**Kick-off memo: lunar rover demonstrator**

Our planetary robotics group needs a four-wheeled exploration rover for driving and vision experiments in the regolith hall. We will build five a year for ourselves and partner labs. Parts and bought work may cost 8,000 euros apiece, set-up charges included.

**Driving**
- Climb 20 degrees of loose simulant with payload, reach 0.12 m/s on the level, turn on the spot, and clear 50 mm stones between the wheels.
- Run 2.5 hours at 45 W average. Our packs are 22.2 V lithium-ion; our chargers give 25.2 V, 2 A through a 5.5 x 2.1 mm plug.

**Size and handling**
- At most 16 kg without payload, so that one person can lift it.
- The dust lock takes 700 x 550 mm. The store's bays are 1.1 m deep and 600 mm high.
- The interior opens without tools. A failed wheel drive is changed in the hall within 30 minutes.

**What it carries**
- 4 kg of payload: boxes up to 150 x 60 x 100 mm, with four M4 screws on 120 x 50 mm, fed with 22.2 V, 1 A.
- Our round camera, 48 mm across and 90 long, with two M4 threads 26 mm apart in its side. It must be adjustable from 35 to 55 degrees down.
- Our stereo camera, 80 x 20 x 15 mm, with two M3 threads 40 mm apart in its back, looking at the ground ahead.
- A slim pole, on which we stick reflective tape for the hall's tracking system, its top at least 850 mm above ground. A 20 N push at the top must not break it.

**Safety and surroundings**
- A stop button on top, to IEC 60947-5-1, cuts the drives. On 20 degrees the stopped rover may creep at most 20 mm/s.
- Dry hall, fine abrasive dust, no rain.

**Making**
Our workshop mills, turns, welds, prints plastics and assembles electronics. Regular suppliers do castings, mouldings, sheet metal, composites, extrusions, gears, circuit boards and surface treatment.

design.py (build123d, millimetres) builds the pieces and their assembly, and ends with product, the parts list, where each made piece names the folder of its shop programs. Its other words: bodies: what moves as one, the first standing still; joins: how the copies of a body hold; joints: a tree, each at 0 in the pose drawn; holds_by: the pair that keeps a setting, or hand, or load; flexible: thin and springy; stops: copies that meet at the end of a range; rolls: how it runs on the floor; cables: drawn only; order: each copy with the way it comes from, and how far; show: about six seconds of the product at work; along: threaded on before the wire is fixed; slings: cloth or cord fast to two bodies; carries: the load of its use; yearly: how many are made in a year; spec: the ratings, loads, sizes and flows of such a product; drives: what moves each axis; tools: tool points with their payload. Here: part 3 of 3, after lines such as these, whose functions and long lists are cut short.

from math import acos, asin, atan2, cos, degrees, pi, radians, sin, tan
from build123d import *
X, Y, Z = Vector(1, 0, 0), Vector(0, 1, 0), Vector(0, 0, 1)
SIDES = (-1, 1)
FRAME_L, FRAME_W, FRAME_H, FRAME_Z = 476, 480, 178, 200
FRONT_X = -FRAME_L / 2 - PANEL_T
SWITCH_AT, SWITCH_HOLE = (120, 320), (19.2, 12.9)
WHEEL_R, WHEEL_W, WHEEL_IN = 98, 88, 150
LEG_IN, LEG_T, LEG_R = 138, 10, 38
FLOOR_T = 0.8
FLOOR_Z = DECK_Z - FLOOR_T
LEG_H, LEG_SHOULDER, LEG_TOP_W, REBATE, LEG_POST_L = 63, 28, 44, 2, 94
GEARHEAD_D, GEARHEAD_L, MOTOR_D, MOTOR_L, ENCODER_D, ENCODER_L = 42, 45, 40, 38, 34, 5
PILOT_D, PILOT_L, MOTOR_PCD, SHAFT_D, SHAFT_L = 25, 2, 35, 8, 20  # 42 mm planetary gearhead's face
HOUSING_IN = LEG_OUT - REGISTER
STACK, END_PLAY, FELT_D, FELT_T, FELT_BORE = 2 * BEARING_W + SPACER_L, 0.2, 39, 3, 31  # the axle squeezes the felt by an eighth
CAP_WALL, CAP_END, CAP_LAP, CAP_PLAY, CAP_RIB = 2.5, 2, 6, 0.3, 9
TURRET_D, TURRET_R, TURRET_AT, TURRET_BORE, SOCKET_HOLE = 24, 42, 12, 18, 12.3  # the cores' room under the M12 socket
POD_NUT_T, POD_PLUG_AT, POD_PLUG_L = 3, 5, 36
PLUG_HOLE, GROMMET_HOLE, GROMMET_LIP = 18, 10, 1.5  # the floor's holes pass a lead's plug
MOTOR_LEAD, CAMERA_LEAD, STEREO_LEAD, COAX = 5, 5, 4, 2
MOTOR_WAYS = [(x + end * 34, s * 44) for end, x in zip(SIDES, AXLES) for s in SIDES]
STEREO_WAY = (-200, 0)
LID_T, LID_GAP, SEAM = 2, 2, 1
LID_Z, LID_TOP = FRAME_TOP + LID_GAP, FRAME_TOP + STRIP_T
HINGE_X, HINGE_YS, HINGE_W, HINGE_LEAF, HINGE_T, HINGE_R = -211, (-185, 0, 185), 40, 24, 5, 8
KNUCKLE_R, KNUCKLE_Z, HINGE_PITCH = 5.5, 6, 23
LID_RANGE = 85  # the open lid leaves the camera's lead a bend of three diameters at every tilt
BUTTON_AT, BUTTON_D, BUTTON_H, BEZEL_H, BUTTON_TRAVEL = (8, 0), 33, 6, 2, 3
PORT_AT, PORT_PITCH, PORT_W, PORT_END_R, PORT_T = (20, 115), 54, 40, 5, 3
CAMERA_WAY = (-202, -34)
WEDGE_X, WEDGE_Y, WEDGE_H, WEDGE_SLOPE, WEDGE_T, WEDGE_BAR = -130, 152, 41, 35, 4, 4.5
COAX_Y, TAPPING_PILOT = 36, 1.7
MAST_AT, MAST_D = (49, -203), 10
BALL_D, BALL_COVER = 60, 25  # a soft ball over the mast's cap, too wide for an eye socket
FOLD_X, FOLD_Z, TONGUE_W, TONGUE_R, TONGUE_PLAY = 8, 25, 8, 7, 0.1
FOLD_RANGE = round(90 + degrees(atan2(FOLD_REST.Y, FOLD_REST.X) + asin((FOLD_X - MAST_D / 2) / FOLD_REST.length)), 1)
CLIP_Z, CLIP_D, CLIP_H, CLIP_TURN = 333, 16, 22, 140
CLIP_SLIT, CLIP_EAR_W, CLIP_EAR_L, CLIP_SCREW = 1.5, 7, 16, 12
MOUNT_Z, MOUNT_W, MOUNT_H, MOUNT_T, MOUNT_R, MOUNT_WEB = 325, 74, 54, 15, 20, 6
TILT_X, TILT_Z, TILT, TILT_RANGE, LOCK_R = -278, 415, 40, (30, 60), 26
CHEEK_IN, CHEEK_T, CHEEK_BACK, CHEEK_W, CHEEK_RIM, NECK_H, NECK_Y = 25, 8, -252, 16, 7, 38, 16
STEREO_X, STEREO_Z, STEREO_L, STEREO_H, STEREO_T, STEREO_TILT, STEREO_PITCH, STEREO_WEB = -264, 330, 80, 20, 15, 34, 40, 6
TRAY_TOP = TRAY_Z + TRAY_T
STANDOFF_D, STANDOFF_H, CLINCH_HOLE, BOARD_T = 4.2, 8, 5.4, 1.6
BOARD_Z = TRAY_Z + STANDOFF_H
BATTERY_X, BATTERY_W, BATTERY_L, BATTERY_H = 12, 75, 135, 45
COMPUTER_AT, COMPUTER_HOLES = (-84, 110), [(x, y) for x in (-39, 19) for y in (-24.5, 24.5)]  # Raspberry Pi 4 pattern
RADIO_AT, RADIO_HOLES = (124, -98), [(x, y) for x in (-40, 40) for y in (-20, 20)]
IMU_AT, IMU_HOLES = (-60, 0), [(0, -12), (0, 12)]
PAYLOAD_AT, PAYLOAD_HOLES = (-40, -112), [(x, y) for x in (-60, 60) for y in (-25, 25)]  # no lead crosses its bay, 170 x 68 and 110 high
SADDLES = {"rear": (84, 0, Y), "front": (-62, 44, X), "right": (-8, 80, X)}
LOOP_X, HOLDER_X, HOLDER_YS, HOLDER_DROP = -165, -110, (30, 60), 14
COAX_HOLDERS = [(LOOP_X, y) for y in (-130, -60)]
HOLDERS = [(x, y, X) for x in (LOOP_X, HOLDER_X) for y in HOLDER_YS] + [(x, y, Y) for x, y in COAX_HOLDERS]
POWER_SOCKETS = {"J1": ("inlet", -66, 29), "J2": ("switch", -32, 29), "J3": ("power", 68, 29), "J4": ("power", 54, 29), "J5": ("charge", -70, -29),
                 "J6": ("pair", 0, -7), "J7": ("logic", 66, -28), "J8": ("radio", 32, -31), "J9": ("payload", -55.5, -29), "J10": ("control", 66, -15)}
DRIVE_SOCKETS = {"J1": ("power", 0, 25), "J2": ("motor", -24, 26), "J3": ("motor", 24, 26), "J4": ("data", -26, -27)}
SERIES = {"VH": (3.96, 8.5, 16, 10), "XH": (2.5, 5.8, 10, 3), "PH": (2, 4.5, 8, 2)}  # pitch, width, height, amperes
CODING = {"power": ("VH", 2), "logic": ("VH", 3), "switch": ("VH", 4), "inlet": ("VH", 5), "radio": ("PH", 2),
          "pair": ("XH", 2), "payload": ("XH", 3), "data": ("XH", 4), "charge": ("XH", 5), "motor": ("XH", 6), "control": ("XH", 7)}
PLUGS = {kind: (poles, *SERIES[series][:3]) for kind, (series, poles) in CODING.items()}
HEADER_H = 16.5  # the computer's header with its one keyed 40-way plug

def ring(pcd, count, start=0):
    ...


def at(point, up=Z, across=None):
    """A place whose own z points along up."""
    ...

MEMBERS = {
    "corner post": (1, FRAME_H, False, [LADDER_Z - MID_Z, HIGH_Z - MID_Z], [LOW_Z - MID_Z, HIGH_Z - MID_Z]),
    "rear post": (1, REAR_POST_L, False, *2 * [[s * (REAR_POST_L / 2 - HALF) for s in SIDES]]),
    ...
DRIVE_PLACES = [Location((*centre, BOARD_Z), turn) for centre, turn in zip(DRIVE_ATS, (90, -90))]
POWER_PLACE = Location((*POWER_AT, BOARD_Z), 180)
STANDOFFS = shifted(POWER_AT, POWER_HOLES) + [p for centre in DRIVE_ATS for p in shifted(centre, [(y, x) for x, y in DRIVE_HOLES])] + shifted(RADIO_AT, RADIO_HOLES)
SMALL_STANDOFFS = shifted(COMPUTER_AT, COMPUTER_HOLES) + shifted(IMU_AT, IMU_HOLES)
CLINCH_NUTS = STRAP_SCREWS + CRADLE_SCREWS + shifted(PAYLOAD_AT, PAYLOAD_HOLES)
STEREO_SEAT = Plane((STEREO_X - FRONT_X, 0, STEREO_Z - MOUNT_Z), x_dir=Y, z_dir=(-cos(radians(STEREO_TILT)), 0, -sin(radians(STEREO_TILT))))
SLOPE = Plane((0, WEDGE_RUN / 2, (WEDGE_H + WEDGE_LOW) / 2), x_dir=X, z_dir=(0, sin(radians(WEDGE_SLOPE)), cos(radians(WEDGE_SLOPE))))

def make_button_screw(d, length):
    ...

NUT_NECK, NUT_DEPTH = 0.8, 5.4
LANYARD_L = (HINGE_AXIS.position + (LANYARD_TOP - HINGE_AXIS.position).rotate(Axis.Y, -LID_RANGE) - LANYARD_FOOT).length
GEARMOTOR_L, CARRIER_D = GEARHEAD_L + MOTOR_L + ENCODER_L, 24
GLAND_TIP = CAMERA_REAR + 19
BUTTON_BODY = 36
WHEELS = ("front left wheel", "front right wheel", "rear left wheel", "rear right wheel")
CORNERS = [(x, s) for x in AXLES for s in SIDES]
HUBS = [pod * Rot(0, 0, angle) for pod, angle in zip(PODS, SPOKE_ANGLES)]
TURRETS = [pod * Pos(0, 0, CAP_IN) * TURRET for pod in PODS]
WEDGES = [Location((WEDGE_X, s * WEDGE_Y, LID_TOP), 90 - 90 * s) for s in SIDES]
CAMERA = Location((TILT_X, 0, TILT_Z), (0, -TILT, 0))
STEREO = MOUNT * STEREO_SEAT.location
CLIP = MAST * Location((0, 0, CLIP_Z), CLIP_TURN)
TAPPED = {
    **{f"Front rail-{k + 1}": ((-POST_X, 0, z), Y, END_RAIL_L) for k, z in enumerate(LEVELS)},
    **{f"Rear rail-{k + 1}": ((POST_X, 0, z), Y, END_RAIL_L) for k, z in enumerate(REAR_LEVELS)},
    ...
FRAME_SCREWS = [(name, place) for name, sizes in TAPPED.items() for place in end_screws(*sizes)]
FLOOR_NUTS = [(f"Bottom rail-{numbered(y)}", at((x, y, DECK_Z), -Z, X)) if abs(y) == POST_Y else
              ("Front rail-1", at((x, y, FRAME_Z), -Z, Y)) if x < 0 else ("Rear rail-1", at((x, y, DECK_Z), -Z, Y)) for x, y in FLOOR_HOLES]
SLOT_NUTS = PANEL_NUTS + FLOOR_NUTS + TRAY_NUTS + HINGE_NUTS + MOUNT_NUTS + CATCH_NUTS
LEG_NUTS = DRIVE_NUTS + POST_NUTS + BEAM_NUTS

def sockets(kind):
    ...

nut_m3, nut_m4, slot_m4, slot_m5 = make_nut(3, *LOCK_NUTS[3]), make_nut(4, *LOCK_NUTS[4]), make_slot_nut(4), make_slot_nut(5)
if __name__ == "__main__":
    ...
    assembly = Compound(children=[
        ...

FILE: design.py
        CLIP * at((-CLIP_EAR_W / 2, -CLIP_SCREW, CLIP_H / 2), -X) * make_button_screw(3, 12),  # Clip screw-1
        CLIP * at((CLIP_EAR_W / 2, -CLIP_SCREW, CLIP_H / 2), X) * nut_m3,  # Clip nut-1
    ])


# ---------------------------------------------------------------- product

def copies(name, count, index=0):
    """The names of the index-th set of count copies."""
    return [f"{name}-{index * count + k + 1}" for k in range(count)]


def lying_in(name, listed, owner):
    return [f"{name}-{k + 1}" for k, (host, _) in enumerate(listed) if host == owner]


def made(name, material, finish, **more):
    return {name: {"folder": name.lower().replace(" ", "_"), "material": material, "finish": finish, **more}}


def thread(d, pitch, start, end, male=False):
    return {"male": male, "d": d, "pitch": pitch, "from": list(start), "to": list(end)}


def put(names, way=Z, travel=30):
    return {"put": [names] if isinstance(names, str) else names, "from": list(way), "travel": travel}


def singly(names, places, travel=20):
    """Screws or nuts that each come along their own axis."""
    return [put(name, place.z_axis.direction, travel) for name, place in zip(names, places)]


def dressed(name):
    """A frame member with its slot nuts slid in and the screws started in its ends."""
    _, along, length, *_ = TAPPED[name]
    nuts, screws = lying_in("Slot nut", SLOT_NUTS, name) + lying_in("Leg nut", LEG_NUTS, name), lying_in("Frame screw, thread lock", FRAME_SCREWS, name)
    half = len(screws) // 2
    return {"group": name.lower(), "steps": [{"put": [name]}, *([put(nuts, along, length)] if nuts else []), put(screws[:half], -along), put(screws[half:], along)]}


def drive_unit(k, out):
    """A wheel drive, built and run on the bench. The bearings are pressed by their inner rings, and then slide into the housing."""
    n = k + 1
    rings = [[f"Bearing outer ring-{2 * k + j}", f"Bearing inner ring-{2 * k + j}"] for j in (1, 2)]
    return [
        {"group": f"axle {n}", "steps": [{"put": [f"Stub axle-{n}"]}, put(rings[1], -out, 40), put(f"Bearing spacer-{n}", -out), put(rings[0], -out), put(f"Circlip-{n}", -out, 10)]},
        {"group": f"cartridge {n}", "steps": [{"put": [f"Bearing housing-{n}"]}, put(f"@axle {n}", -out, 45), put(f"Felt ring-{n}", out)]},
        {"group": f"cap {n}", "steps": [{"put": [f"Motor cap-{n}"]}, {"put": [f"Pod socket-{n}"], "path": [list(-Z * TURRET_R), list(out * 50)]}, put(f"Pod nut-{n}")]},
        {"group": f"drive {n}", "steps": [
            {"put": [f"Leg-{n}"]}, put([f"Gearmotor-{n}", f"Gearmotor shaft-{n}"], -out), put(copies("Motor screw", 4, k), out),
            put(f"Coupling hub-{n}", out), put(f"Set screw, thread lock-{n}", HUBS[k].x_axis.direction, 6),
            put(f"@cartridge {n}", out), put(copies("Housing screw", 4, k), out), put(f"Coupling slider-{n}", out),
            put(f"Motor tube-{n}", -out, 95), put(f"Pod gasket-{n}", -out, 45), put(f"@cap {n}", -out, 45), put(copies("Cap screw", 2, k), -out, 105)]}]


def tied(body, point, way):
    return [body, list(Vector(point)), list(Vector(way).normalized())]


def plug_top(place, table, reference):
    kind, x, y = table[reference]
    return (place * Pos(x, y, BOARD_T + PLUGS[kind][3])).position


def on_power(reference):
    return plug_top(POWER_PLACE, POWER_SOCKETS, reference)


def on_drive(k, reference):
    return plug_top(DRIVE_PLACES[k], DRIVE_SOCKETS, reference)


def on_module(centre, x, y, height):
    return Vector(centre[0] + x, centre[1] + y, BOARD_Z + BOARD_T + height)


def cable(d, finish, *points):
    return {"d": d, "finish": finish, "through": list(points)}


def level(start, end):
    return Vector(end.X - Vector(start).X, end.Y - Vector(start).Y, 0).normalized()


def saddled(name, sense, height, side=0):
    """A lead's place in a saddle: height above the tray, and side off its middle."""
    x, y, way = SADDLES[name]
    return tied("chassis", Vector(x, y, TRAY_TOP + height) + way.cross(Z) * side, way * sense)


def down_to(start, end, height):
    """The last stretch of a lead: over the tray at a height, then down into its plug."""
    way = level(start, end)
    return [tied("chassis", Vector(end.X, end.Y, height) - way * 20, way), tied("chassis", end, -Z)]


def jumper(d, finish, start, end, height, *by):
    way = level(start, Vector(by[0][1]) if by else end)
    return cable(d, finish, tied("chassis", start, Z), tied("chassis", Vector(start.X, start.Y, height) + way * 20, way), *by, *down_to(by[-1][1] if by else start, end, height))


def motor_cable(k):
    (x, s), (way_x, way_y), axle = CORNERS[k], MOTOR_WAYS[k], k // 2
    end, socket = SIDES[axle], on_drive(axle, ("J2", "J3", "J3", "J2")[k])
    return cable(MOTOR_LEAD, "black rubber", tied("chassis", TURRETS[k].position + Z * (POD_PLUG_AT + POD_PLUG_L), Z), tied("chassis", (way_x, way_y, FLOOR_Z - GROMMET_LIP), Z),
                 tied("chassis", (way_x, way_y, socket.Z + 4), Z), tied("chassis", ((way_x + socket.X) / 2, (way_y + socket.Y) / 2, socket.Z + 24), (-end, -s * 0.5, 0)), tied("chassis", socket, -Z))


def motor_cores(k):
    """From the encoder's rim to the back of the pod's socket."""
    (x, s), back = CORNERS[k], TURRETS[k].position - Z * (CAP_WALL + 6)
    return cable(4, "red rubber", tied("chassis", (x, s * (LEG_IN - GEARMOTOR_L + ENCODER_L / 2), WHEEL_R + ENCODER_D / 2), Z), tied("chassis", back - Y * (s * 2), Z))


def over_hinge(y, socket, height, *by):
    """A lid cable's slack loop behind the hinge, and its way through the saddles to its plug."""
    return [tied("chassis", (-204, y, 332), -Z), tied("chassis", (LOOP_X, y, 302), X), *by, *down_to(by[-1][1], socket, height)]


def held(y):
    return [tied("lid", (x, y, LID_Z - HOLDER_DROP), -X) for x in (HOLDER_X, LOOP_X)]


def coax(s, under_lid, loop_y, *by):
    y, socket = s * (WEDGE_Y + COAX_Y), on_module(RADIO_AT, 37, 7 * s, 9)
    feed = LID_TOP + WEDGE_H - COAX_Y * tan(radians(WEDGE_SLOPE))
    return cable(COAX, "white rubber", tied("lid", (WEDGE_X, y, feed), -Z), tied("lid", (WEDGE_X, y, LID_Z - 3), -Z), *under_lid,
                 *over_hinge(loop_y, socket, 282, *by, saddled("right", 1, 29.5 + 1.5 * s, 4), tied("chassis", (54, 73, 277 + 1.5 * s), (1, -0.2, 0)), saddled("rear", -1, 27, 3 * s)))


PROFILE_ALLOY, SHEET, BAR = "aluminium 6063-T6", "aluminium 5052-H32", "aluminium 6061-T6"
GREY_PRINT, BLACK_PRINT, PODS_GREY = "#9a9b9e plastic", "#19191b plastic", "#8d8d8d paint"
OUTWARD = [s * Y for _, s in CORNERS]
FLOOR_GROMMETS = [*copies("Floor grommet", 4), "Stereo grommet-1"]
LID_GROMMETS = ["Lid grommet-1", *copies("Coax grommet", 2)]
TILT_SCREWS, TILT_WASHERS = copies("Tilt screw, nylon patch", 2), copies("Tilt washer", 2)
GEARMOTOR = "DC motor 24 V 14 W with planetary gearhead 42 mm, 264:1, 15 rpm, 5 N m, with Hall encoder and suppression capacitors"
HINGE, STOP, CAMERA_UNIT = "torque hinge 48 x 40, 1.5 N m", "emergency stop button 22 mm, latching, 1 NC, 24 V 3 A", "bullet camera 48 mm, USB, 5 V 1.5 W, IP67"
CONNECTORS = [(f"{kind.capitalize()} connector-{k + 1}", board) for kind in PLUGS for k, (board, _) in enumerate(sockets(kind))]

product = {
    "name": "Four-wheeled skid-steer lunar rover demonstrator robot",
    "yearly": 5,

    "pieces": {
        **{k: v for kind in MEMBERS for k, v in made(kind.capitalize(), PROFILE_ALLOY, "aluminium").items()},
        **made("Front plate", SHEET, "#b9a509 paint"), **made("Side panel", SHEET, "#1d1c20 paint"), **made("Rear panel", SHEET, "#1d1c20 paint"),
        **made("Floor", SHEET, "aluminium"), **made("Hinge strip", SHEET, "#929190 paint"), **made("Lid", SHEET, "#929190 paint"),
        **{k: v for name in ("Lid gasket", "Seam gasket", "Slit gasket", "Pod gasket") for k, v in made(name, "foam", "black rubber").items()},
        **made("Foil patch", "PET", "#b08a3e plastic"), **made("Strike", "steel DC01", "zinc steel"),
        **made("Backing plate", SHEET, "aluminium"), **made("Mount shim", SHEET, "aluminium"), **made("Battery pad", "foam", "black rubber"),
        **made("Tray", SHEET, "aluminium"), **made("Battery strap", SHEET, "aluminium"), **made("Felt ring", "felt", "white felt"),
        **made("Power board", "FR4", "green"), **made("Drive board", "FR4", "green"),
        **made("Leg", BAR, PODS_GREY), **made("Bearing housing", BAR, "aluminium"), **made("Motor tube", "PETG", "#8d8d8d plastic"),
        **made("Stub axle", "aluminium 7075-T6", "aluminium"), **made("Bearing spacer", BAR, "aluminium"),
        **made("Coupling hub", "stainless steel 303", "stainless steel"), **made("Coupling slider", "phosphor bronze", "bronze"),
        **made("Mast foot", BAR, "black anodised"), **made("Mast socket", BAR, "black anodised"), **made("Fold bush", "stainless steel 303", "stainless steel"),
        **made("Wheel", "PETG", GREY_PRINT), **made("Motor cap", "PETG", "#8d8d8d plastic"), **made("Antenna wedge", "PETG", "#f1eee8 plastic"),
        **{k: v for name in ("Camera mount", "Mast cap", "Mast clip", "Handle", "Port plate", "Catch block", "Battery cradle") for k, v in made(name, "PETG", BLACK_PRINT).items()},
        **made("Mast", "aluminium 7075-T6", "#76747a paint"),
        # Screws with neither a named lock nor a lock nut are ordered with a nylon patch, but for the antennas' tapping screws
        **{name: {"bought": size} for size, names in {
            "ISO7380 M5x12": ("Frame screw, thread lock",), "ISO7380 M5x10": ("Leg screw, thread lock", "Gusset screw, thread lock"),
            "ISO7380 M4x6": ("Floor screw, thread lock", "Strap screw, thread lock", "Anchor screw, thread lock"), "ISO7380 M4x8": ("Tray screw, thread lock",),
            "ISO7380 M4x10": ("Motor screw",), "ISO7380 M4x12": ("Housing screw", "Mount screw, nylon patch", "Catch screw"), "ISO7380 M3x8": ("Lid screw",),
            "ISO7380 M3x10": ("Foot screw, thread lock",), "ISO4026 M4x4": ("Set screw, thread lock",), "ISO4762 M3x10": ("Stereo screw",), "ISO10642 M4x8": ("Cradle screw",),
            "ISO7045 M3x6": ("Board screw",), "ISO7045 M2.5x6": ("Module screw",), "ISO10511 M4": ("Flap nut",), "ISO10511 M3": ("Lid nut",),
            "ISO4035 M8x1": ("Socket nut",), "INSERT M3x4": ("Insert",), "CLINCH M4": ("Clinch nut", "Anchor nut"),
            "STANDOFF M3x8": ("Standoff",), "STANDOFF M2.5x8": ("Small standoff",), "BEARING 6805": ("Bearing outer ring", "Bearing inner ring"), "MAGNET 12x3": ("Magnet",),
            "SWITCH rocker": ("Main switch",), "JACK 5.5x2.1": ("Charge socket",)}.items() for name in names},
        **{name: {"bought": size, "finish": "blackened steel"} for name, size in {
            "Tilt screw, nylon patch": "ISO7380 M4x16", "Tilt washer": "ISO7089 M4", "Port screw": "ISO4762 M3x10", "Clip screw": "ISO7380 M3x12", "Clip nut": "ISO10511 M3"}.items()},
        "Wheel screw, nylon patch": {"bought": "flanged button head screw M4 x 14, ISO 7380-2", "material": "steel", "finish": "blackened steel", "grams": 2, "threads": [thread(4, 0.7, Z * 0, Z * -14, True)]},
        # The post screws' flanges span the cross beam's slot from wall to wall, so that they don't fold its lips
        "Post screw, thread lock": {"bought": "flanged button head screw M5 x 30, ISO 7380-2", "material": "steel", "finish": "blackened steel", "grams": 5, "threads": [thread(5, 0.8, Z * 0, Z * -30, True)]},
        "Mast ball": {"bought": f"soft polyurethane foam ball {BALL_D} mm, bored 14 mm, 35 deep", "material": "foam", "finish": "#b9a509 rubber", "grams": 16},
        "Disc spring stack": {"bought": "six disc springs DIN 2093 A 8, 8 x 4.2 x 0.4, as three nested pairs: free 3.0, 420 N at 2.55", "material": "spring steel", "finish": "blackened steel", "grams": 0.7},
        "Gusset": {"bought": "die-cast corner bracket 30 x 30 x 38 for slot 6, with locating tabs", "material": "aluminium", "finish": "aluminium", "grams": 29},
        "Lanyard": {"bought": f"lanyard of 2 mm aramid cord with two crimped eyes, {LANYARD_L:.0f} between them, 1 kN", "material": "cord", "finish": "black fabric", "grams": 3},
        "Pod socket": {"bought": "panel connector M12, A-coded, 8 poles, 2 A, IP67", "material": "brass", "finish": "chrome", "grams": 9, "threads": [thread(12, 1, Z * -CAP_WALL, Z * (POD_PLUG_AT + 7), True)]},
        "Pod nut": {"bought": "panel nut M12 x 1", "material": "brass", "finish": "chrome", "grams": 2, "threads": [thread(12, 1, Z * 0, Z * POD_NUT_T)]},
        "Pod plug": {"bought": "moulded cable plug M12, A-coded, 8 poles, 2 A, IP67", "material": "PA6", "finish": "black plastic", "grams": 9, "threads": [thread(12, 1, Z * 0, Z * 7)]},
        "Wedge screw": {"bought": "ISO7045 M3x12", "finish": "white paint"},
        "Antenna screw": {"bought": "TAPPING 2.2x6.5", "finish": "white paint"},
        "Slot nut": {"bought": "spring-ball slot nut M4 for slot 6", "material": "steel", "finish": "zinc steel", "grams": 2, "threads": [thread(4, 0.7, Z * -NUT_NECK, Z * -NUT_DEPTH)]},
        "Leg nut": {"bought": "spring-ball slot nut M5 for slot 6", "material": "steel", "finish": "zinc steel", "grams": 2, "threads": [thread(5, 0.8, Z * -NUT_NECK, Z * -NUT_DEPTH)]},
        "Circlip": {"bought": "circlip DIN 471 25 x 1.2", "material": "spring steel", "finish": "blackened steel", "grams": 1.9, "flexible": True},
        **{name: {"bought": f"slit silicone grommet for a {lead} mm lead, hole {hole}, sheet {sheet}", "material": "silicone", "finish": finish, "grams": grams} for name, lead, hole, sheet, finish, grams in (
            ("Floor grommet", MOTOR_LEAD, PLUG_HOLE, FLOOR_T, "black rubber", 1.4), ("Stereo grommet", STEREO_LEAD, PLUG_HOLE, FLOOR_T, "black rubber", 1.4),
            ("Lid grommet", CAMERA_LEAD, GROMMET_HOLE, LID_T, "black rubber", 0.5), ("Coax grommet", COAX, GROMMET_HOLE, LID_T, "#b5b3ae rubber", 0.6))},
        "Cable saddle": {"bought": "snap-in wire saddle 12 x 26 on a 22 mm post, hole 4.8", "material": "PA6", "finish": "white plastic", "grams": 1.5},
        "Cable holder": {"bought": "self-adhesive cable clip for a 3 mm lead", "material": "PA6", "finish": "white plastic", "grams": 1},
        "Wheel sleeve": {"bought": "knurled compression limiter sleeve 6 x 4.3 x 8", "material": "steel", "finish": "zinc steel", "grams": 0.9},
        "Tray washer": {"bought": "wide washer 12 x 4.3 x 1, DIN 9021", "material": "steel", "finish": "zinc steel", "grams": 0.8},
        "Gearmotor": {"bought": GEARMOTOR, "material": "steel", "finish": "steel", "grams": 425, "threads": [thread(4, 0.7, (x, y, 0), (x, y, -8)) for x, y in ring(MOTOR_PCD, 4)]},
        "Gearmotor shaft": {"bought": GEARMOTOR, "material": "steel", "finish": "steel", "grams": 13},
        "Hinge base": {"bought": HINGE, "material": "acetal (POM)", "finish": "#202022 plastic", "grams": 12},
        "Hinge flap": {"bought": HINGE, "material": "acetal (POM)", "finish": "#202022 plastic", "grams": 8},
        "Camera": {"bought": CAMERA_UNIT, "material": "aluminium", "finish": "#111113 paint", "grams": 170,
                   "threads": [thread(4, 0.7, (x, -CHEEK_IN, 0), (x, 9 - CHEEK_IN, 0)) for x in (0, LOCK_R)]},
        "Camera window": {"bought": CAMERA_UNIT, "material": "glass", "finish": "clear", "grams": 15},
        "Stereo camera": {"bought": "stereo depth camera 80 x 20 x 15, USB, 5 V 2 W", "material": "aluminium", "finish": "#38383b paint", "grams": 50,
                          "threads": [thread(3, 0.5, (s * STEREO_PITCH / 2, 0, 0), (s * STEREO_PITCH / 2, 0, 6)) for s in SIDES]},
        "Antenna": {"bought": "patch antenna 2.4 GHz, 68 x 68, with coaxial lead", "material": "FR4", "finish": "#f1eee8 plastic", "grams": 22},
        "Stop switch": {"bought": STOP, "material": "PA6", "finish": "black plastic", "grams": 25, "threads": [thread(22, 1, (0, 0, 0), (0, 0, -14), True)]},
        "Stop button": {"bought": STOP, "material": "PA6", "finish": "#e2363c plastic", "grams": 8},
        "Stop switch nut": {"bought": "panel nut M22 x 1", "material": "brass", "finish": "chrome", "grams": 8, "threads": [thread(22, 1, (0, 0, 0), (0, 0, 4))]},
        "Battery": {"bought": "lithium-ion battery pack of 21700 cells, 6S2P, 22.2 V 6 Ah 133 Wh, with protection board and thermistor", "material": "PVC", "finish": "#2456a6 plastic", "grams": 820},
        "Computer": {"bought": "single-board computer Raspberry Pi 4 with heat sink, 5 V 6 W", "material": "FR4", "finish": "#1e6b3a plastic", "grams": 60},
        "Radio": {"bought": "radio modem 2.4 GHz with two coaxial antenna ports and Ethernet, 5 V 3 W", "material": "aluminium", "finish": "aluminium", "grams": 70},
        "Inertial unit": {"bought": "inertial sensor module, 9 axes, I2C, 3.3 V", "material": "FR4", "finish": "#4b2a78 plastic", "grams": 4},
        **{f"{kind.capitalize()} connector": {"bought": f"JST {series} {SERIES[series][3]} A header with keyed plug, {poles} poles", "material": "PA6", "finish": "white plastic", "grams": 2} for kind, (series, poles) in CODING.items()},
        **{name: {"bought": size, "finish": "stainless steel"} for name, size in {"Panel screw, thread lock": "ISO7380 M4x6", "Hinge screw": "ISO10642 M4x14", "Flap screw": "ISO10642 M4x14", "Fold screw, thread lock": "ISO7380 M4x20", "Cap screw": "ISO4762 M4x100"}.items()},
    },
    "bodies": {
        "chassis": ["Floor-1"],
        **{name: [f"{piece}-{k + 1}" for piece in ("Wheel", "Stub axle", "Gearmotor shaft", "Bearing spacer", "Circlip", "Coupling hub", "Coupling slider", "Set screw, thread lock")]
           + copies("Bearing inner ring", 2, k) + copies("Wheel screw, nylon patch", 4, k) + copies("Wheel sleeve", 4, k) for k, name in enumerate(WHEELS)},
        "lid": [copy for name, count in {"Lid": 1, "Hinge flap": 3, "Flap screw": 6, "Flap nut": 6, "Foil patch": 2, "Lid grommet": 1, "Coax grommet": 2, "Handle": 1, "Strike": 1, "Insert": 2, "Lid screw": 2, "Stop switch": 1,
                                         "Stop switch nut": 1, "Port plate": 1, "Port screw": 2, "Charge socket": 1, "Socket nut": 1, "Antenna wedge": 2, "Antenna": 2, "Antenna screw": 8, "Wedge screw": 8,
                                         "Lid nut": 10, "Backing plate": 1, "Mast foot": 1, "Foot screw, thread lock": 4, "Fold screw, thread lock": 1, "Fold bush": 1, "Disc spring stack": 1,
                                         "Cable holder": len(HOLDERS)}.items() for copy in copies(name, count)],
        "camera": ["Camera-1", "Camera window-1", *TILT_SCREWS, *TILT_WASHERS],
        "mast": ["Mast socket-1", "Mast-1", "Mast cap-1", "Mast ball-1", "Mast clip-1", "Clip screw-1", "Clip nut-1"],
        "button": ["Stop button-1"],
    },
    "joins": [
        *[[f"Bearing inner ring-{k + 1}", f"Stub axle-{k // 2 + 1}", "press"] for k in range(8)],
        *[[f"Wheel sleeve-{k + 1}", f"Wheel-{k // 4 + 1}", "press"] for k in range(16)],
        *[[f"{seal}-{k}", f"{seat}-{k}", "glue"] for k in (1, 2, 3, 4) for seal, seat in (("Felt ring", "Bearing housing"), ("Pod gasket", "Motor tube"))],
        *[[f"Circlip-{k}", f"Stub axle-{k}", "snap"] for k in (1, 2, 3, 4)],
        *[[copy, "Tray-1", "press"] for copy in copies("Standoff", len(STANDOFFS)) + copies("Small standoff", len(SMALL_STANDOFFS)) + copies("Clinch nut", len(CLINCH_NUTS)) + ["Anchor nut-1"]],
        *[[copy, board, "solder"] for copy, board in CONNECTORS],
        *[[copy, "Handle-1", "press"] for copy in copies("Insert", 2)],  # they are melted in with an iron
        *[[copy, "Floor-1", "snap"] for copy in FLOOR_GROMMETS], *[[copy, "Lid-1", "snap"] for copy in LID_GROMMETS],
        *[pair for k in (1, 2) for pair in ([f"Battery pad-{k}", "Battery cradle-1", "glue"], [f"Battery pad-{k + 2}", f"Battery strap-{k}", "glue"], [f"Foil patch-{k}", "Lid-1", "glue"], [f"Magnet-{k}", "Catch block-1", "glue"], ["Lid gasket-1", f"Top rail-{k}", "glue"])],
        *[[copy, "Tray-1", "snap"] for copy in copies("Cable saddle", len(SADDLES))], *[[copy, "Lid-1", "glue"] for copy in copies("Cable holder", len(HOLDERS))],
        *[[copy, "Centre post-1", "glue"] for copy in copies("Slit gasket", 2)], ["Seam gasket-1", "Hinge strip-1", "glue"], ["Lid gasket-1", "Rear rail-2", "glue"],
        ["Main switch-1", "Rear panel-1", "snap"], ["Mast-1", "Mast socket-1", "glue"], ["Mast cap-1", "Mast-1", "glue"], ["Mast ball-1", "Mast cap-1", "glue"], ["Mast clip-1", "Mast-1", "clamp"],
    ],
    "joints": [
        *[{"name": name, "type": "hinge", "on": "chassis", "moves": name, "at": [x, s * (HOUSING_IN + STACK / 2), WHEEL_R], "axis": [0, -1, 0]} for name, (x, s) in zip(WHEELS, CORNERS)],
        # Two magnets hold the lid shut. The hinges' 4.5 N m hold its 3.4 N m at any angle, and the lanyard ends its travel.
        {"name": "lid", "type": "hinge", "on": "chassis", "moves": "lid", "at": [HINGE_X, 0, LID_TOP + KNUCKLE_Z], "axis": [0, -1, 0], "range": [0, LID_RANGE], "holds_by": ["Hinge base-1", "Hinge flap-1"]},
        # The tilt is set with both screws slackened.
        {"name": "camera tilt", "type": "hinge", "on": "chassis", "moves": "camera", "at": [TILT_X, 0, TILT_Z], "axis": [0, -1, 0], "range": [a - TILT for a in TILT_RANGE], "holds_by": ["Camera mount-1", "Camera-1"]},
        # The disc springs press the tongue on one cheek with 420 N, which holds 0.85 N m against the mast's 0.34 N m for each g. A knock from the front folds it.
        {"name": "mast fold", "type": "hinge", "on": "lid", "moves": "mast", "at": [MAST_AT[0] + FOLD_X, MAST_AT[1], LID_TOP + FOLD_Z], "axis": [0, 1, 0], "range": [0, FOLD_RANGE], "holds_by": ["Mast foot-1", "Mast socket-1"]},
        {"name": "stop button", "type": "slide", "on": "lid", "moves": "button", "at": [*BUTTON_AT, LID_TOP], "axis": [0, 0, -1], "range": [0, BUTTON_TRAVEL], "holds_by": ["Stop switch-1", "Stop button-1"]},
    ],
    "slings": [["Lanyard-1", "chassis", "lid"]],
    "stops": [
        {"joint": "lid", "at": 0, "between": ["Strike-1", "Catch block-1"]},
        *[{"joint": "camera tilt", "at": a - TILT, "between": ["Tilt screw, nylon patch-2", "Camera mount-1"]} for a in TILT_RANGE],
        {"joint": "mast fold", "at": 0, "between": ["Mast socket-1", "Mast foot-1"]}, {"joint": "mast fold", "at": FOLD_RANGE, "between": ["Mast-1", "Lid-1"]},
        *[{"joint": "stop button", "at": a, "between": ["Stop button-1", "Stop switch-1"]} for a in (0, BUTTON_TRAVEL)],
    ],
    # 15 rpm at 24 V is 83 degrees a second on the 22.2 V battery; the bridges' 1.6 A limit sets the peak.
    "drives": [{"joint": name, "by": [f"Gearmotor-{k + 1}", f"Gearmotor shaft-{k + 1}"], "rated": 5, "peak": 8, "speed": 83, "brake": False} for k, name in enumerate(WHEELS)],
    "rolls": {"along": [-1, 0, 0], "wheels": [[name, f"Wheel-{k + 1}"] for k, name in enumerate(WHEELS)]},
    "tools": [{"on": "Tray-1", "at": [*PAYLOAD_AT, TRAY_TOP], "payload_kg": 4}],
    "carries": [{"on": ["Tray-1"], "newtons": 40}],
    # Rails. Battery, 22.2 V (18 to 25.2), with its thermistor: power board J1, 10 A fuse, and the 10 A main switch on J2. Charger, 25.2 V 2 A: lid socket to J5.
    # Drives, 22.2 V, 6.4 A peak: through the relay and a soft-start transistor to J3 and J4, and on to each drive board's J1.
    # The stop button on J6 turns off both. The relay holds itself, so it stays open after a stop until the operator sends a reset.
    # Logic, 5.1 V 5 A: J7, fused at 4 A, by an AWG 18 lead to the computer's USB-C inlet (0.2 V lost at 3 A), and J8, 1 A, to the radio. Payload, 22.2 V 1 A: J9.
    # J10 joins the computer: enable, reset, the stop button's state, and I2C for the battery's volts and temperature and the volts behind relay and transistor.
    # Each gearmotor, 1 A rated and 1.6 A peak, and its encoder, 3.3 V: the pod's M12 socket, and a cable to J2 or J3 of its axle's drive board.
    # There are no friction brakes or fans: without the drives' rail a relay on each drive board shorts the windings, which holds the rover to 1 cm/s on 20 degrees.
    # The computer has a serial line to each drive board's J4, USB to both cameras, I2C to the inertial unit and Ethernet to the radio, which feeds both antennas.
    # All leads to the computer's header share one 40-way housing, keyed by a blocked cavity.
    # The round camera's plug is fitted after its lead has passed the lid; the other plugs on bought modules are not drawn
    # Leads are tied only at grommets, holders, saddles and plugs; their other points give the curve in which they hang
    "cables": [
        *[lead(k) for lead in (motor_cable, motor_cores) for k in range(4)],
        cable(5, "red rubber", tied("chassis", (BATTERY_X + BATTERY_W / 2, 56, TRAY_TOP + 42), X), *down_to((BATTERY_X, 56), on_power("J1"), 292)),
        cable(5, "red rubber", tied("chassis", (-FRONT_X - 17, *SWITCH_AT), -X), *down_to((-FRONT_X, SWITCH_AT[0]), on_power("J2"), 304)),
        jumper(4, "red rubber", on_power("J3"), on_drive(0, "J1"), 292, saddled("right", -1, 44, -3), saddled("front", -1, 44, 3)),
        jumper(4, "red rubber", on_power("J4"), on_drive(1, "J1"), 304),
        cable(4, "grey rubber", tied("chassis", on_power("J7"), Z), tied("chassis", (10, 130, 306), (-1, -0.5, 0)), tied("chassis", (-92, 66, 298), (-1, -0.4, -0.2)),
              tied("chassis", on_module(COMPUTER_AT, -31, -52, 16), -Z), tied("chassis", on_module(COMPUTER_AT, -31, -28.5, 1.6), Y)),
        jumper(4, "blue rubber", on_power("J10"), on_module(COMPUTER_AT, 10, 24.5, HEADER_H), 296),
        jumper(3, "grey rubber", on_power("J8"), on_module(RADIO_AT, -20, 18, 16), 298, saddled("rear", -1, 44)),
        jumper(3, "blue rubber", on_module(COMPUTER_AT, -26, 24.5, HEADER_H), on_drive(0, "J4"), 286),
        jumper(3, "blue rubber", on_module(COMPUTER_AT, -2, 24.5, HEADER_H), on_drive(1, "J4"), 286, saddled("right", 1, 35, 3), tied("chassis", (54, 73, 283), (1, -0.2, 0))),
        jumper(2, "blue rubber", on_module(COMPUTER_AT, -14, 24.5, HEADER_H), on_module(IMU_AT, 7, 0, 5), 308),
        cable(5, "grey rubber", tied("chassis", on_module(COMPUTER_AT, 44.5, 18, 7), X), tied("chassis", (14, 112, 292), (1, -0.4, 0.4)), tied("chassis", (72, 56, 312), (0.4, -1, 0)), saddled("rear", -1, 36),
              tied("chassis", on_module(RADIO_AT, -66, 24, 10), -Y), tied("chassis", on_module(RADIO_AT, -40, 0, 7), X)),
        cable(3, "red rubber", tied("lid", (*BUTTON_AT, LID_TOP - BUTTON_BODY - 7), -Z), tied("lid", (-20, 16, 326), (-1, 0.5, 0)), *held(HOLDER_YS[0]),
              *over_hinge(HOLDER_YS[0], on_power("J6"), 288, saddled("front", 1, 37, 3), saddled("right", 1, 38, -3))),
        cable(3, "black rubber", tied("lid", (*PORT_AT, LID_TOP + PORT_T - 13), -Z), tied("lid", (0, PORT_AT[1], LID_Z - 24), -X), *held(HOLDER_YS[1]),
              *over_hinge(HOLDER_YS[1], on_power("J5"), 290, saddled("front", 1, 37, -3), saddled("right", 1, 32, -3), tied("chassis", (56, 116, 288), (1, 0.4, 0)))),
        coax(-1, [tied("lid", (x, y, LID_Z - HOLDER_DROP), Y) for x, y in COAX_HOLDERS], -12, saddled("front", 1, 29)),
        coax(1, [tied("lid", (LOOP_X, WEDGE_Y + COAX_Y, LID_Z - HOLDER_DROP), -X)], 110),
        # The camera's lead arches sideways, ahead of where the open lid stands
        cable(CAMERA_LEAD, "black rubber", tied("camera", (CAMERA * Pos(GLAND_TIP, 0, 0)).position, (1, 0, 0.7)), tied("camera", (-210, -28, 464), (0.2, -1, 0.1)), tied("camera", (-209, -60, 454), (0, -0.6, -1)),
              tied("camera", (-210, -60, 430), (0, 0.5, -1)), tied("lid", (*CAMERA_WAY, LID_TOP + GROMMET_LIP), -Z), tied("lid", (*CAMERA_WAY, LID_Z - 6), -Z), tied("chassis", (-150, 10, 324), (1, 1, 0)),
              tied("chassis", (-36, 90, 304), (1, 0.2, -0.4)), tied("chassis", on_module(COMPUTER_AT, 66, -17, 24), -Z), tied("chassis", on_module(COMPUTER_AT, 44.5, -19, 8), -X)),
        cable(STEREO_LEAD, "black rubber", tied("chassis", (STEREO * Pos(0, -STEREO_H / 2, STEREO_T / 2)).position, (0.3, 0, -1)), tied("chassis", (FRONT_X - MOUNT_T - 5, 0, 298), (0.4, 0, -1)), tied("chassis", (FRONT_X - 3, 2, 266), -Z), tied("chassis", (FRONT_X - 2, 2, 205), -Z),
              tied("chassis", (-221, 0, 181), X), tied("chassis", (*STEREO_WAY, FRAME_Z), Z), tied("chassis", (*STEREO_WAY, 270), Z), tied("chassis", (-150, 70, 314), (1, 0.5, 0)),
              tied("chassis", (-36, 108, 300), (1, 0, -0.4)), tied("chassis", on_module(COMPUTER_AT, 66, -1, 24), -Z), tied("chassis", on_module(COMPUTER_AT, 44.5, -1, 8), -X)),
    ],
    "order": [
        *[dressed(name) for name in TAPPED],
        {"group": "ladder", "steps": [{"put": ["@bottom rail-1"]}, put("@cross beam-1", -X, 100), put("@cross beam-2", X, 80), put("@bottom rail-2", X, 420)]},
        {"put": ["@front rail-1"]}, put("@centre post-1", Y, 260), put("@front post-1", -Y, 220), put("@front post-2", Y, 220), put("@front rail-2", Y, 300),
        put(copies("Corner post", 2), Z, 190), put("@ladder", -Z, 55), put(copies("Rear post", 2), Z), put("@rear rail-1", -Z),
        put("@rear rail-2"), put("@top rail-1"), put("@top rail-2"), put(lying_in("Slot nut", SLOT_NUTS, "post"), Z, 160), put(copies("Slit gasket", 2), -X),
        {"group": "floor", "steps": [{"put": ["Floor-1"]}, put(FLOOR_GROMMETS, Z, 10)]}, put("@floor", -Z), put(copies("Floor screw, thread lock", len(FLOOR_NUTS)), -Z),
        *[{"group": post.lower(), "steps": [{"put": [post]}, put(lying_in("Leg nut", LEG_NUTS, post), Z, LEG_POST_L)]} for post in copies("Leg post", 4)],
        *[put(f"@{post.lower()}", -Z) for post in copies("Leg post", 4)], put(copies("Post screw, thread lock", 8), Z, 40),
        *[step for k, out in enumerate(OUTWARD) for step in (put(f"Gusset-{k + 1}", (-out - Z).normalized(), 40), put(copies("Gusset screw, thread lock", 2, k), -out))],
        put(copies("Gusset screw, thread lock", 8, 1), -Z),
        *[step for k, out in enumerate(OUTWARD) for step in (
            *drive_unit(k, out), put(f"@drive {k + 1}", -Z, 40), put(copies("Leg screw, thread lock", 4, k), out), {"put": [f"Pod plug-{k + 1}"], "path": [[0, 0, 12], list(-out * 40), [0, 0, -140]]})],
        *[{"group": board.lower(), "steps": [{"put": [board]}, put([copy for copy, host in CONNECTORS if host == board])]} for board in ("Power board-1", "Drive board-1", "Drive board-2")],
        *[{"group": f"strap {k}", "steps": [{"put": [f"Battery strap-{k}"]}, put(f"Battery pad-{k + 2}", -Z, 55)]} for k in (1, 2)],
        {"group": "tray", "steps": [
            {"put": ["Tray-1"]}, put(copies("Standoff", len(STANDOFFS)) + copies("Small standoff", len(SMALL_STANDOFFS)) + copies("Clinch nut", len(CLINCH_NUTS)), -Z), put("Anchor nut-1", Y),
            put("@power board-1"), put("@drive board-1"), put("@drive board-2"), put(["Computer-1", "Radio-1", "Inertial unit-1"]),
            put(copies("Board screw", len(STANDOFFS)) + copies("Module screw", len(SMALL_STANDOFFS))), put(copies("Cable saddle", len(SADDLES))), put("Battery cradle-1"), put(copies("Cradle screw", 2)), put(copies("Battery pad", 2))]},
        put("@tray", Z, 180), put(copies("Tray washer", 4)), put(copies("Tray screw, thread lock", 4)), put("Battery-1", Z, 170), put("@strap 1", Z, 170), put("@strap 2", Z, 170), put(copies("Strap screw, thread lock", 4)),
        {"group": "catch", "steps": [{"put": ["Catch block-1"]}, put(copies("Magnet", 2))]}, put("@catch"), put(copies("Catch screw", 2), -X),
        put(copies("Front plate", 2), -X), put(copies("Panel screw, thread lock", 8), -X),
        {"group": "rear", "steps": [{"put": ["Rear panel-1"]}, put("Main switch-1", X)]}, put("@rear", X), put(copies("Panel screw, thread lock", 4, 4), X),
        {"group": "mount", "steps": [{"put": ["Camera mount-1"]}, put("Stereo camera-1", STEREO_SEAT.z_dir), put(copies("Stereo screw", 2), -STEREO_SEAT.z_dir)]},
        put("Mount shim-1", -X), put("@mount", -X), put(copies("Mount screw, nylon patch", 4), -X, 45),
        {"group": "mast", "steps": [{"put": ["Mast socket-1"]}, put("Mast-1"), put("Mast clip-1", Z, 280), *singly(["Clip screw-1", "Clip nut-1"], [CLIP * at((0, 0, 0), s * X) for s in SIDES]), put("Mast cap-1"), put("Mast ball-1", Z, 40)]},
        {"group": "handle", "steps": [{"put": ["Handle-1"]}, put(copies("Insert", 2), -Z)]},
        {"group": "port", "steps": [{"put": ["Port plate-1"]}, put("Charge socket-1"), put("Socket nut-1", -Z)]},
        {"group": "lid", "steps": [
            {"put": ["Lid-1"]}, put(copies("Foil patch", 2)), put(LID_GROMMETS, Z, 10), put("@handle"), put("Mast foot-1"), put(["Strike-1", "Backing plate-1"], -Z),
            put(copies("Lid screw", 2) + copies("Foot screw, thread lock", 4), -Z),
            put(["Stop switch-1", "Stop button-1"], Z, 50), put("Stop switch nut-1", -Z, 50), put("@port"), put(copies("Antenna wedge", 2)), put(copies("Wedge screw", 8) + copies("Port screw", 2)),
            put("Lanyard-1", -Z), put(copies("Lid nut", 10) + copies("Cable holder", len(HOLDERS)), -Z),
            *[put(names, (place * SLOPE.location).z_axis.direction) for k, place in enumerate(WEDGES) for names in (f"Antenna-{k + 1}", copies("Antenna screw", 4, k))],
            *[put([f"Hinge base-{k}", f"Hinge flap-{k}"]) for k in (1, 2, 3)], put(copies("Flap screw", 6)), put(copies("Flap nut", 6), -Z)]},
        {"group": "strip", "steps": [{"put": ["Hinge strip-1"]}, put("Seam gasket-1", X)]}, put("Lid gasket-1"), put("@strip"), put("@lid", Z, 90), put(copies("Hinge screw", 6)),
        put("Anchor screw, thread lock-1", -Y, 100),
        *[step for k, s in enumerate(SIDES) for step in (put(f"Side panel-{k + 1}", s * Y), put(copies("Panel screw, thread lock", 4, k + 2), s * Y))],
        put(["Camera-1", "Camera window-1"], Z, 80), put(TILT_WASHERS, -Y), put(TILT_SCREWS, -Y),
        put("@mast"), put("Fold bush-1", -Y), put("Disc spring stack-1", -Y), put("Fold screw, thread lock-1", -Y),
        *[{"group": f"wheel {k + 1}", "steps": [{"put": [f"Wheel-{k + 1}"]}, put(copies("Wheel sleeve", 4, k), -out, 45)]} for k, out in enumerate(OUTWARD)],
        *[put(names, out, 70) for k, out in enumerate(OUTWARD) for names in (f"@wheel {k + 1}", copies("Wheel screw, nylon patch", 4, k))],
    ],
    "show": [
        {"move": {"roll": 280}, "seconds": 2},
        {"move": {"camera tilt": 20}, "seconds": 0.6}, {"move": {"camera tilt": 0}, "seconds": 0.6},
        {"move": {"roll": 0}, "seconds": 2},
        {"move": {"stop button": BUTTON_TRAVEL}, "seconds": 0.3},
        {"move": {"mast fold": FOLD_RANGE}, "seconds": 0.7}, {"move": {"lid": LID_RANGE}, "seconds": 1.3},
    ],
    # The gaskets keep dust out in a test hall; the body is not made for rain.
    "spec": {"grams": 12000, "volts": 22.2, "watts": 45, "run_hours": 2.5},
}
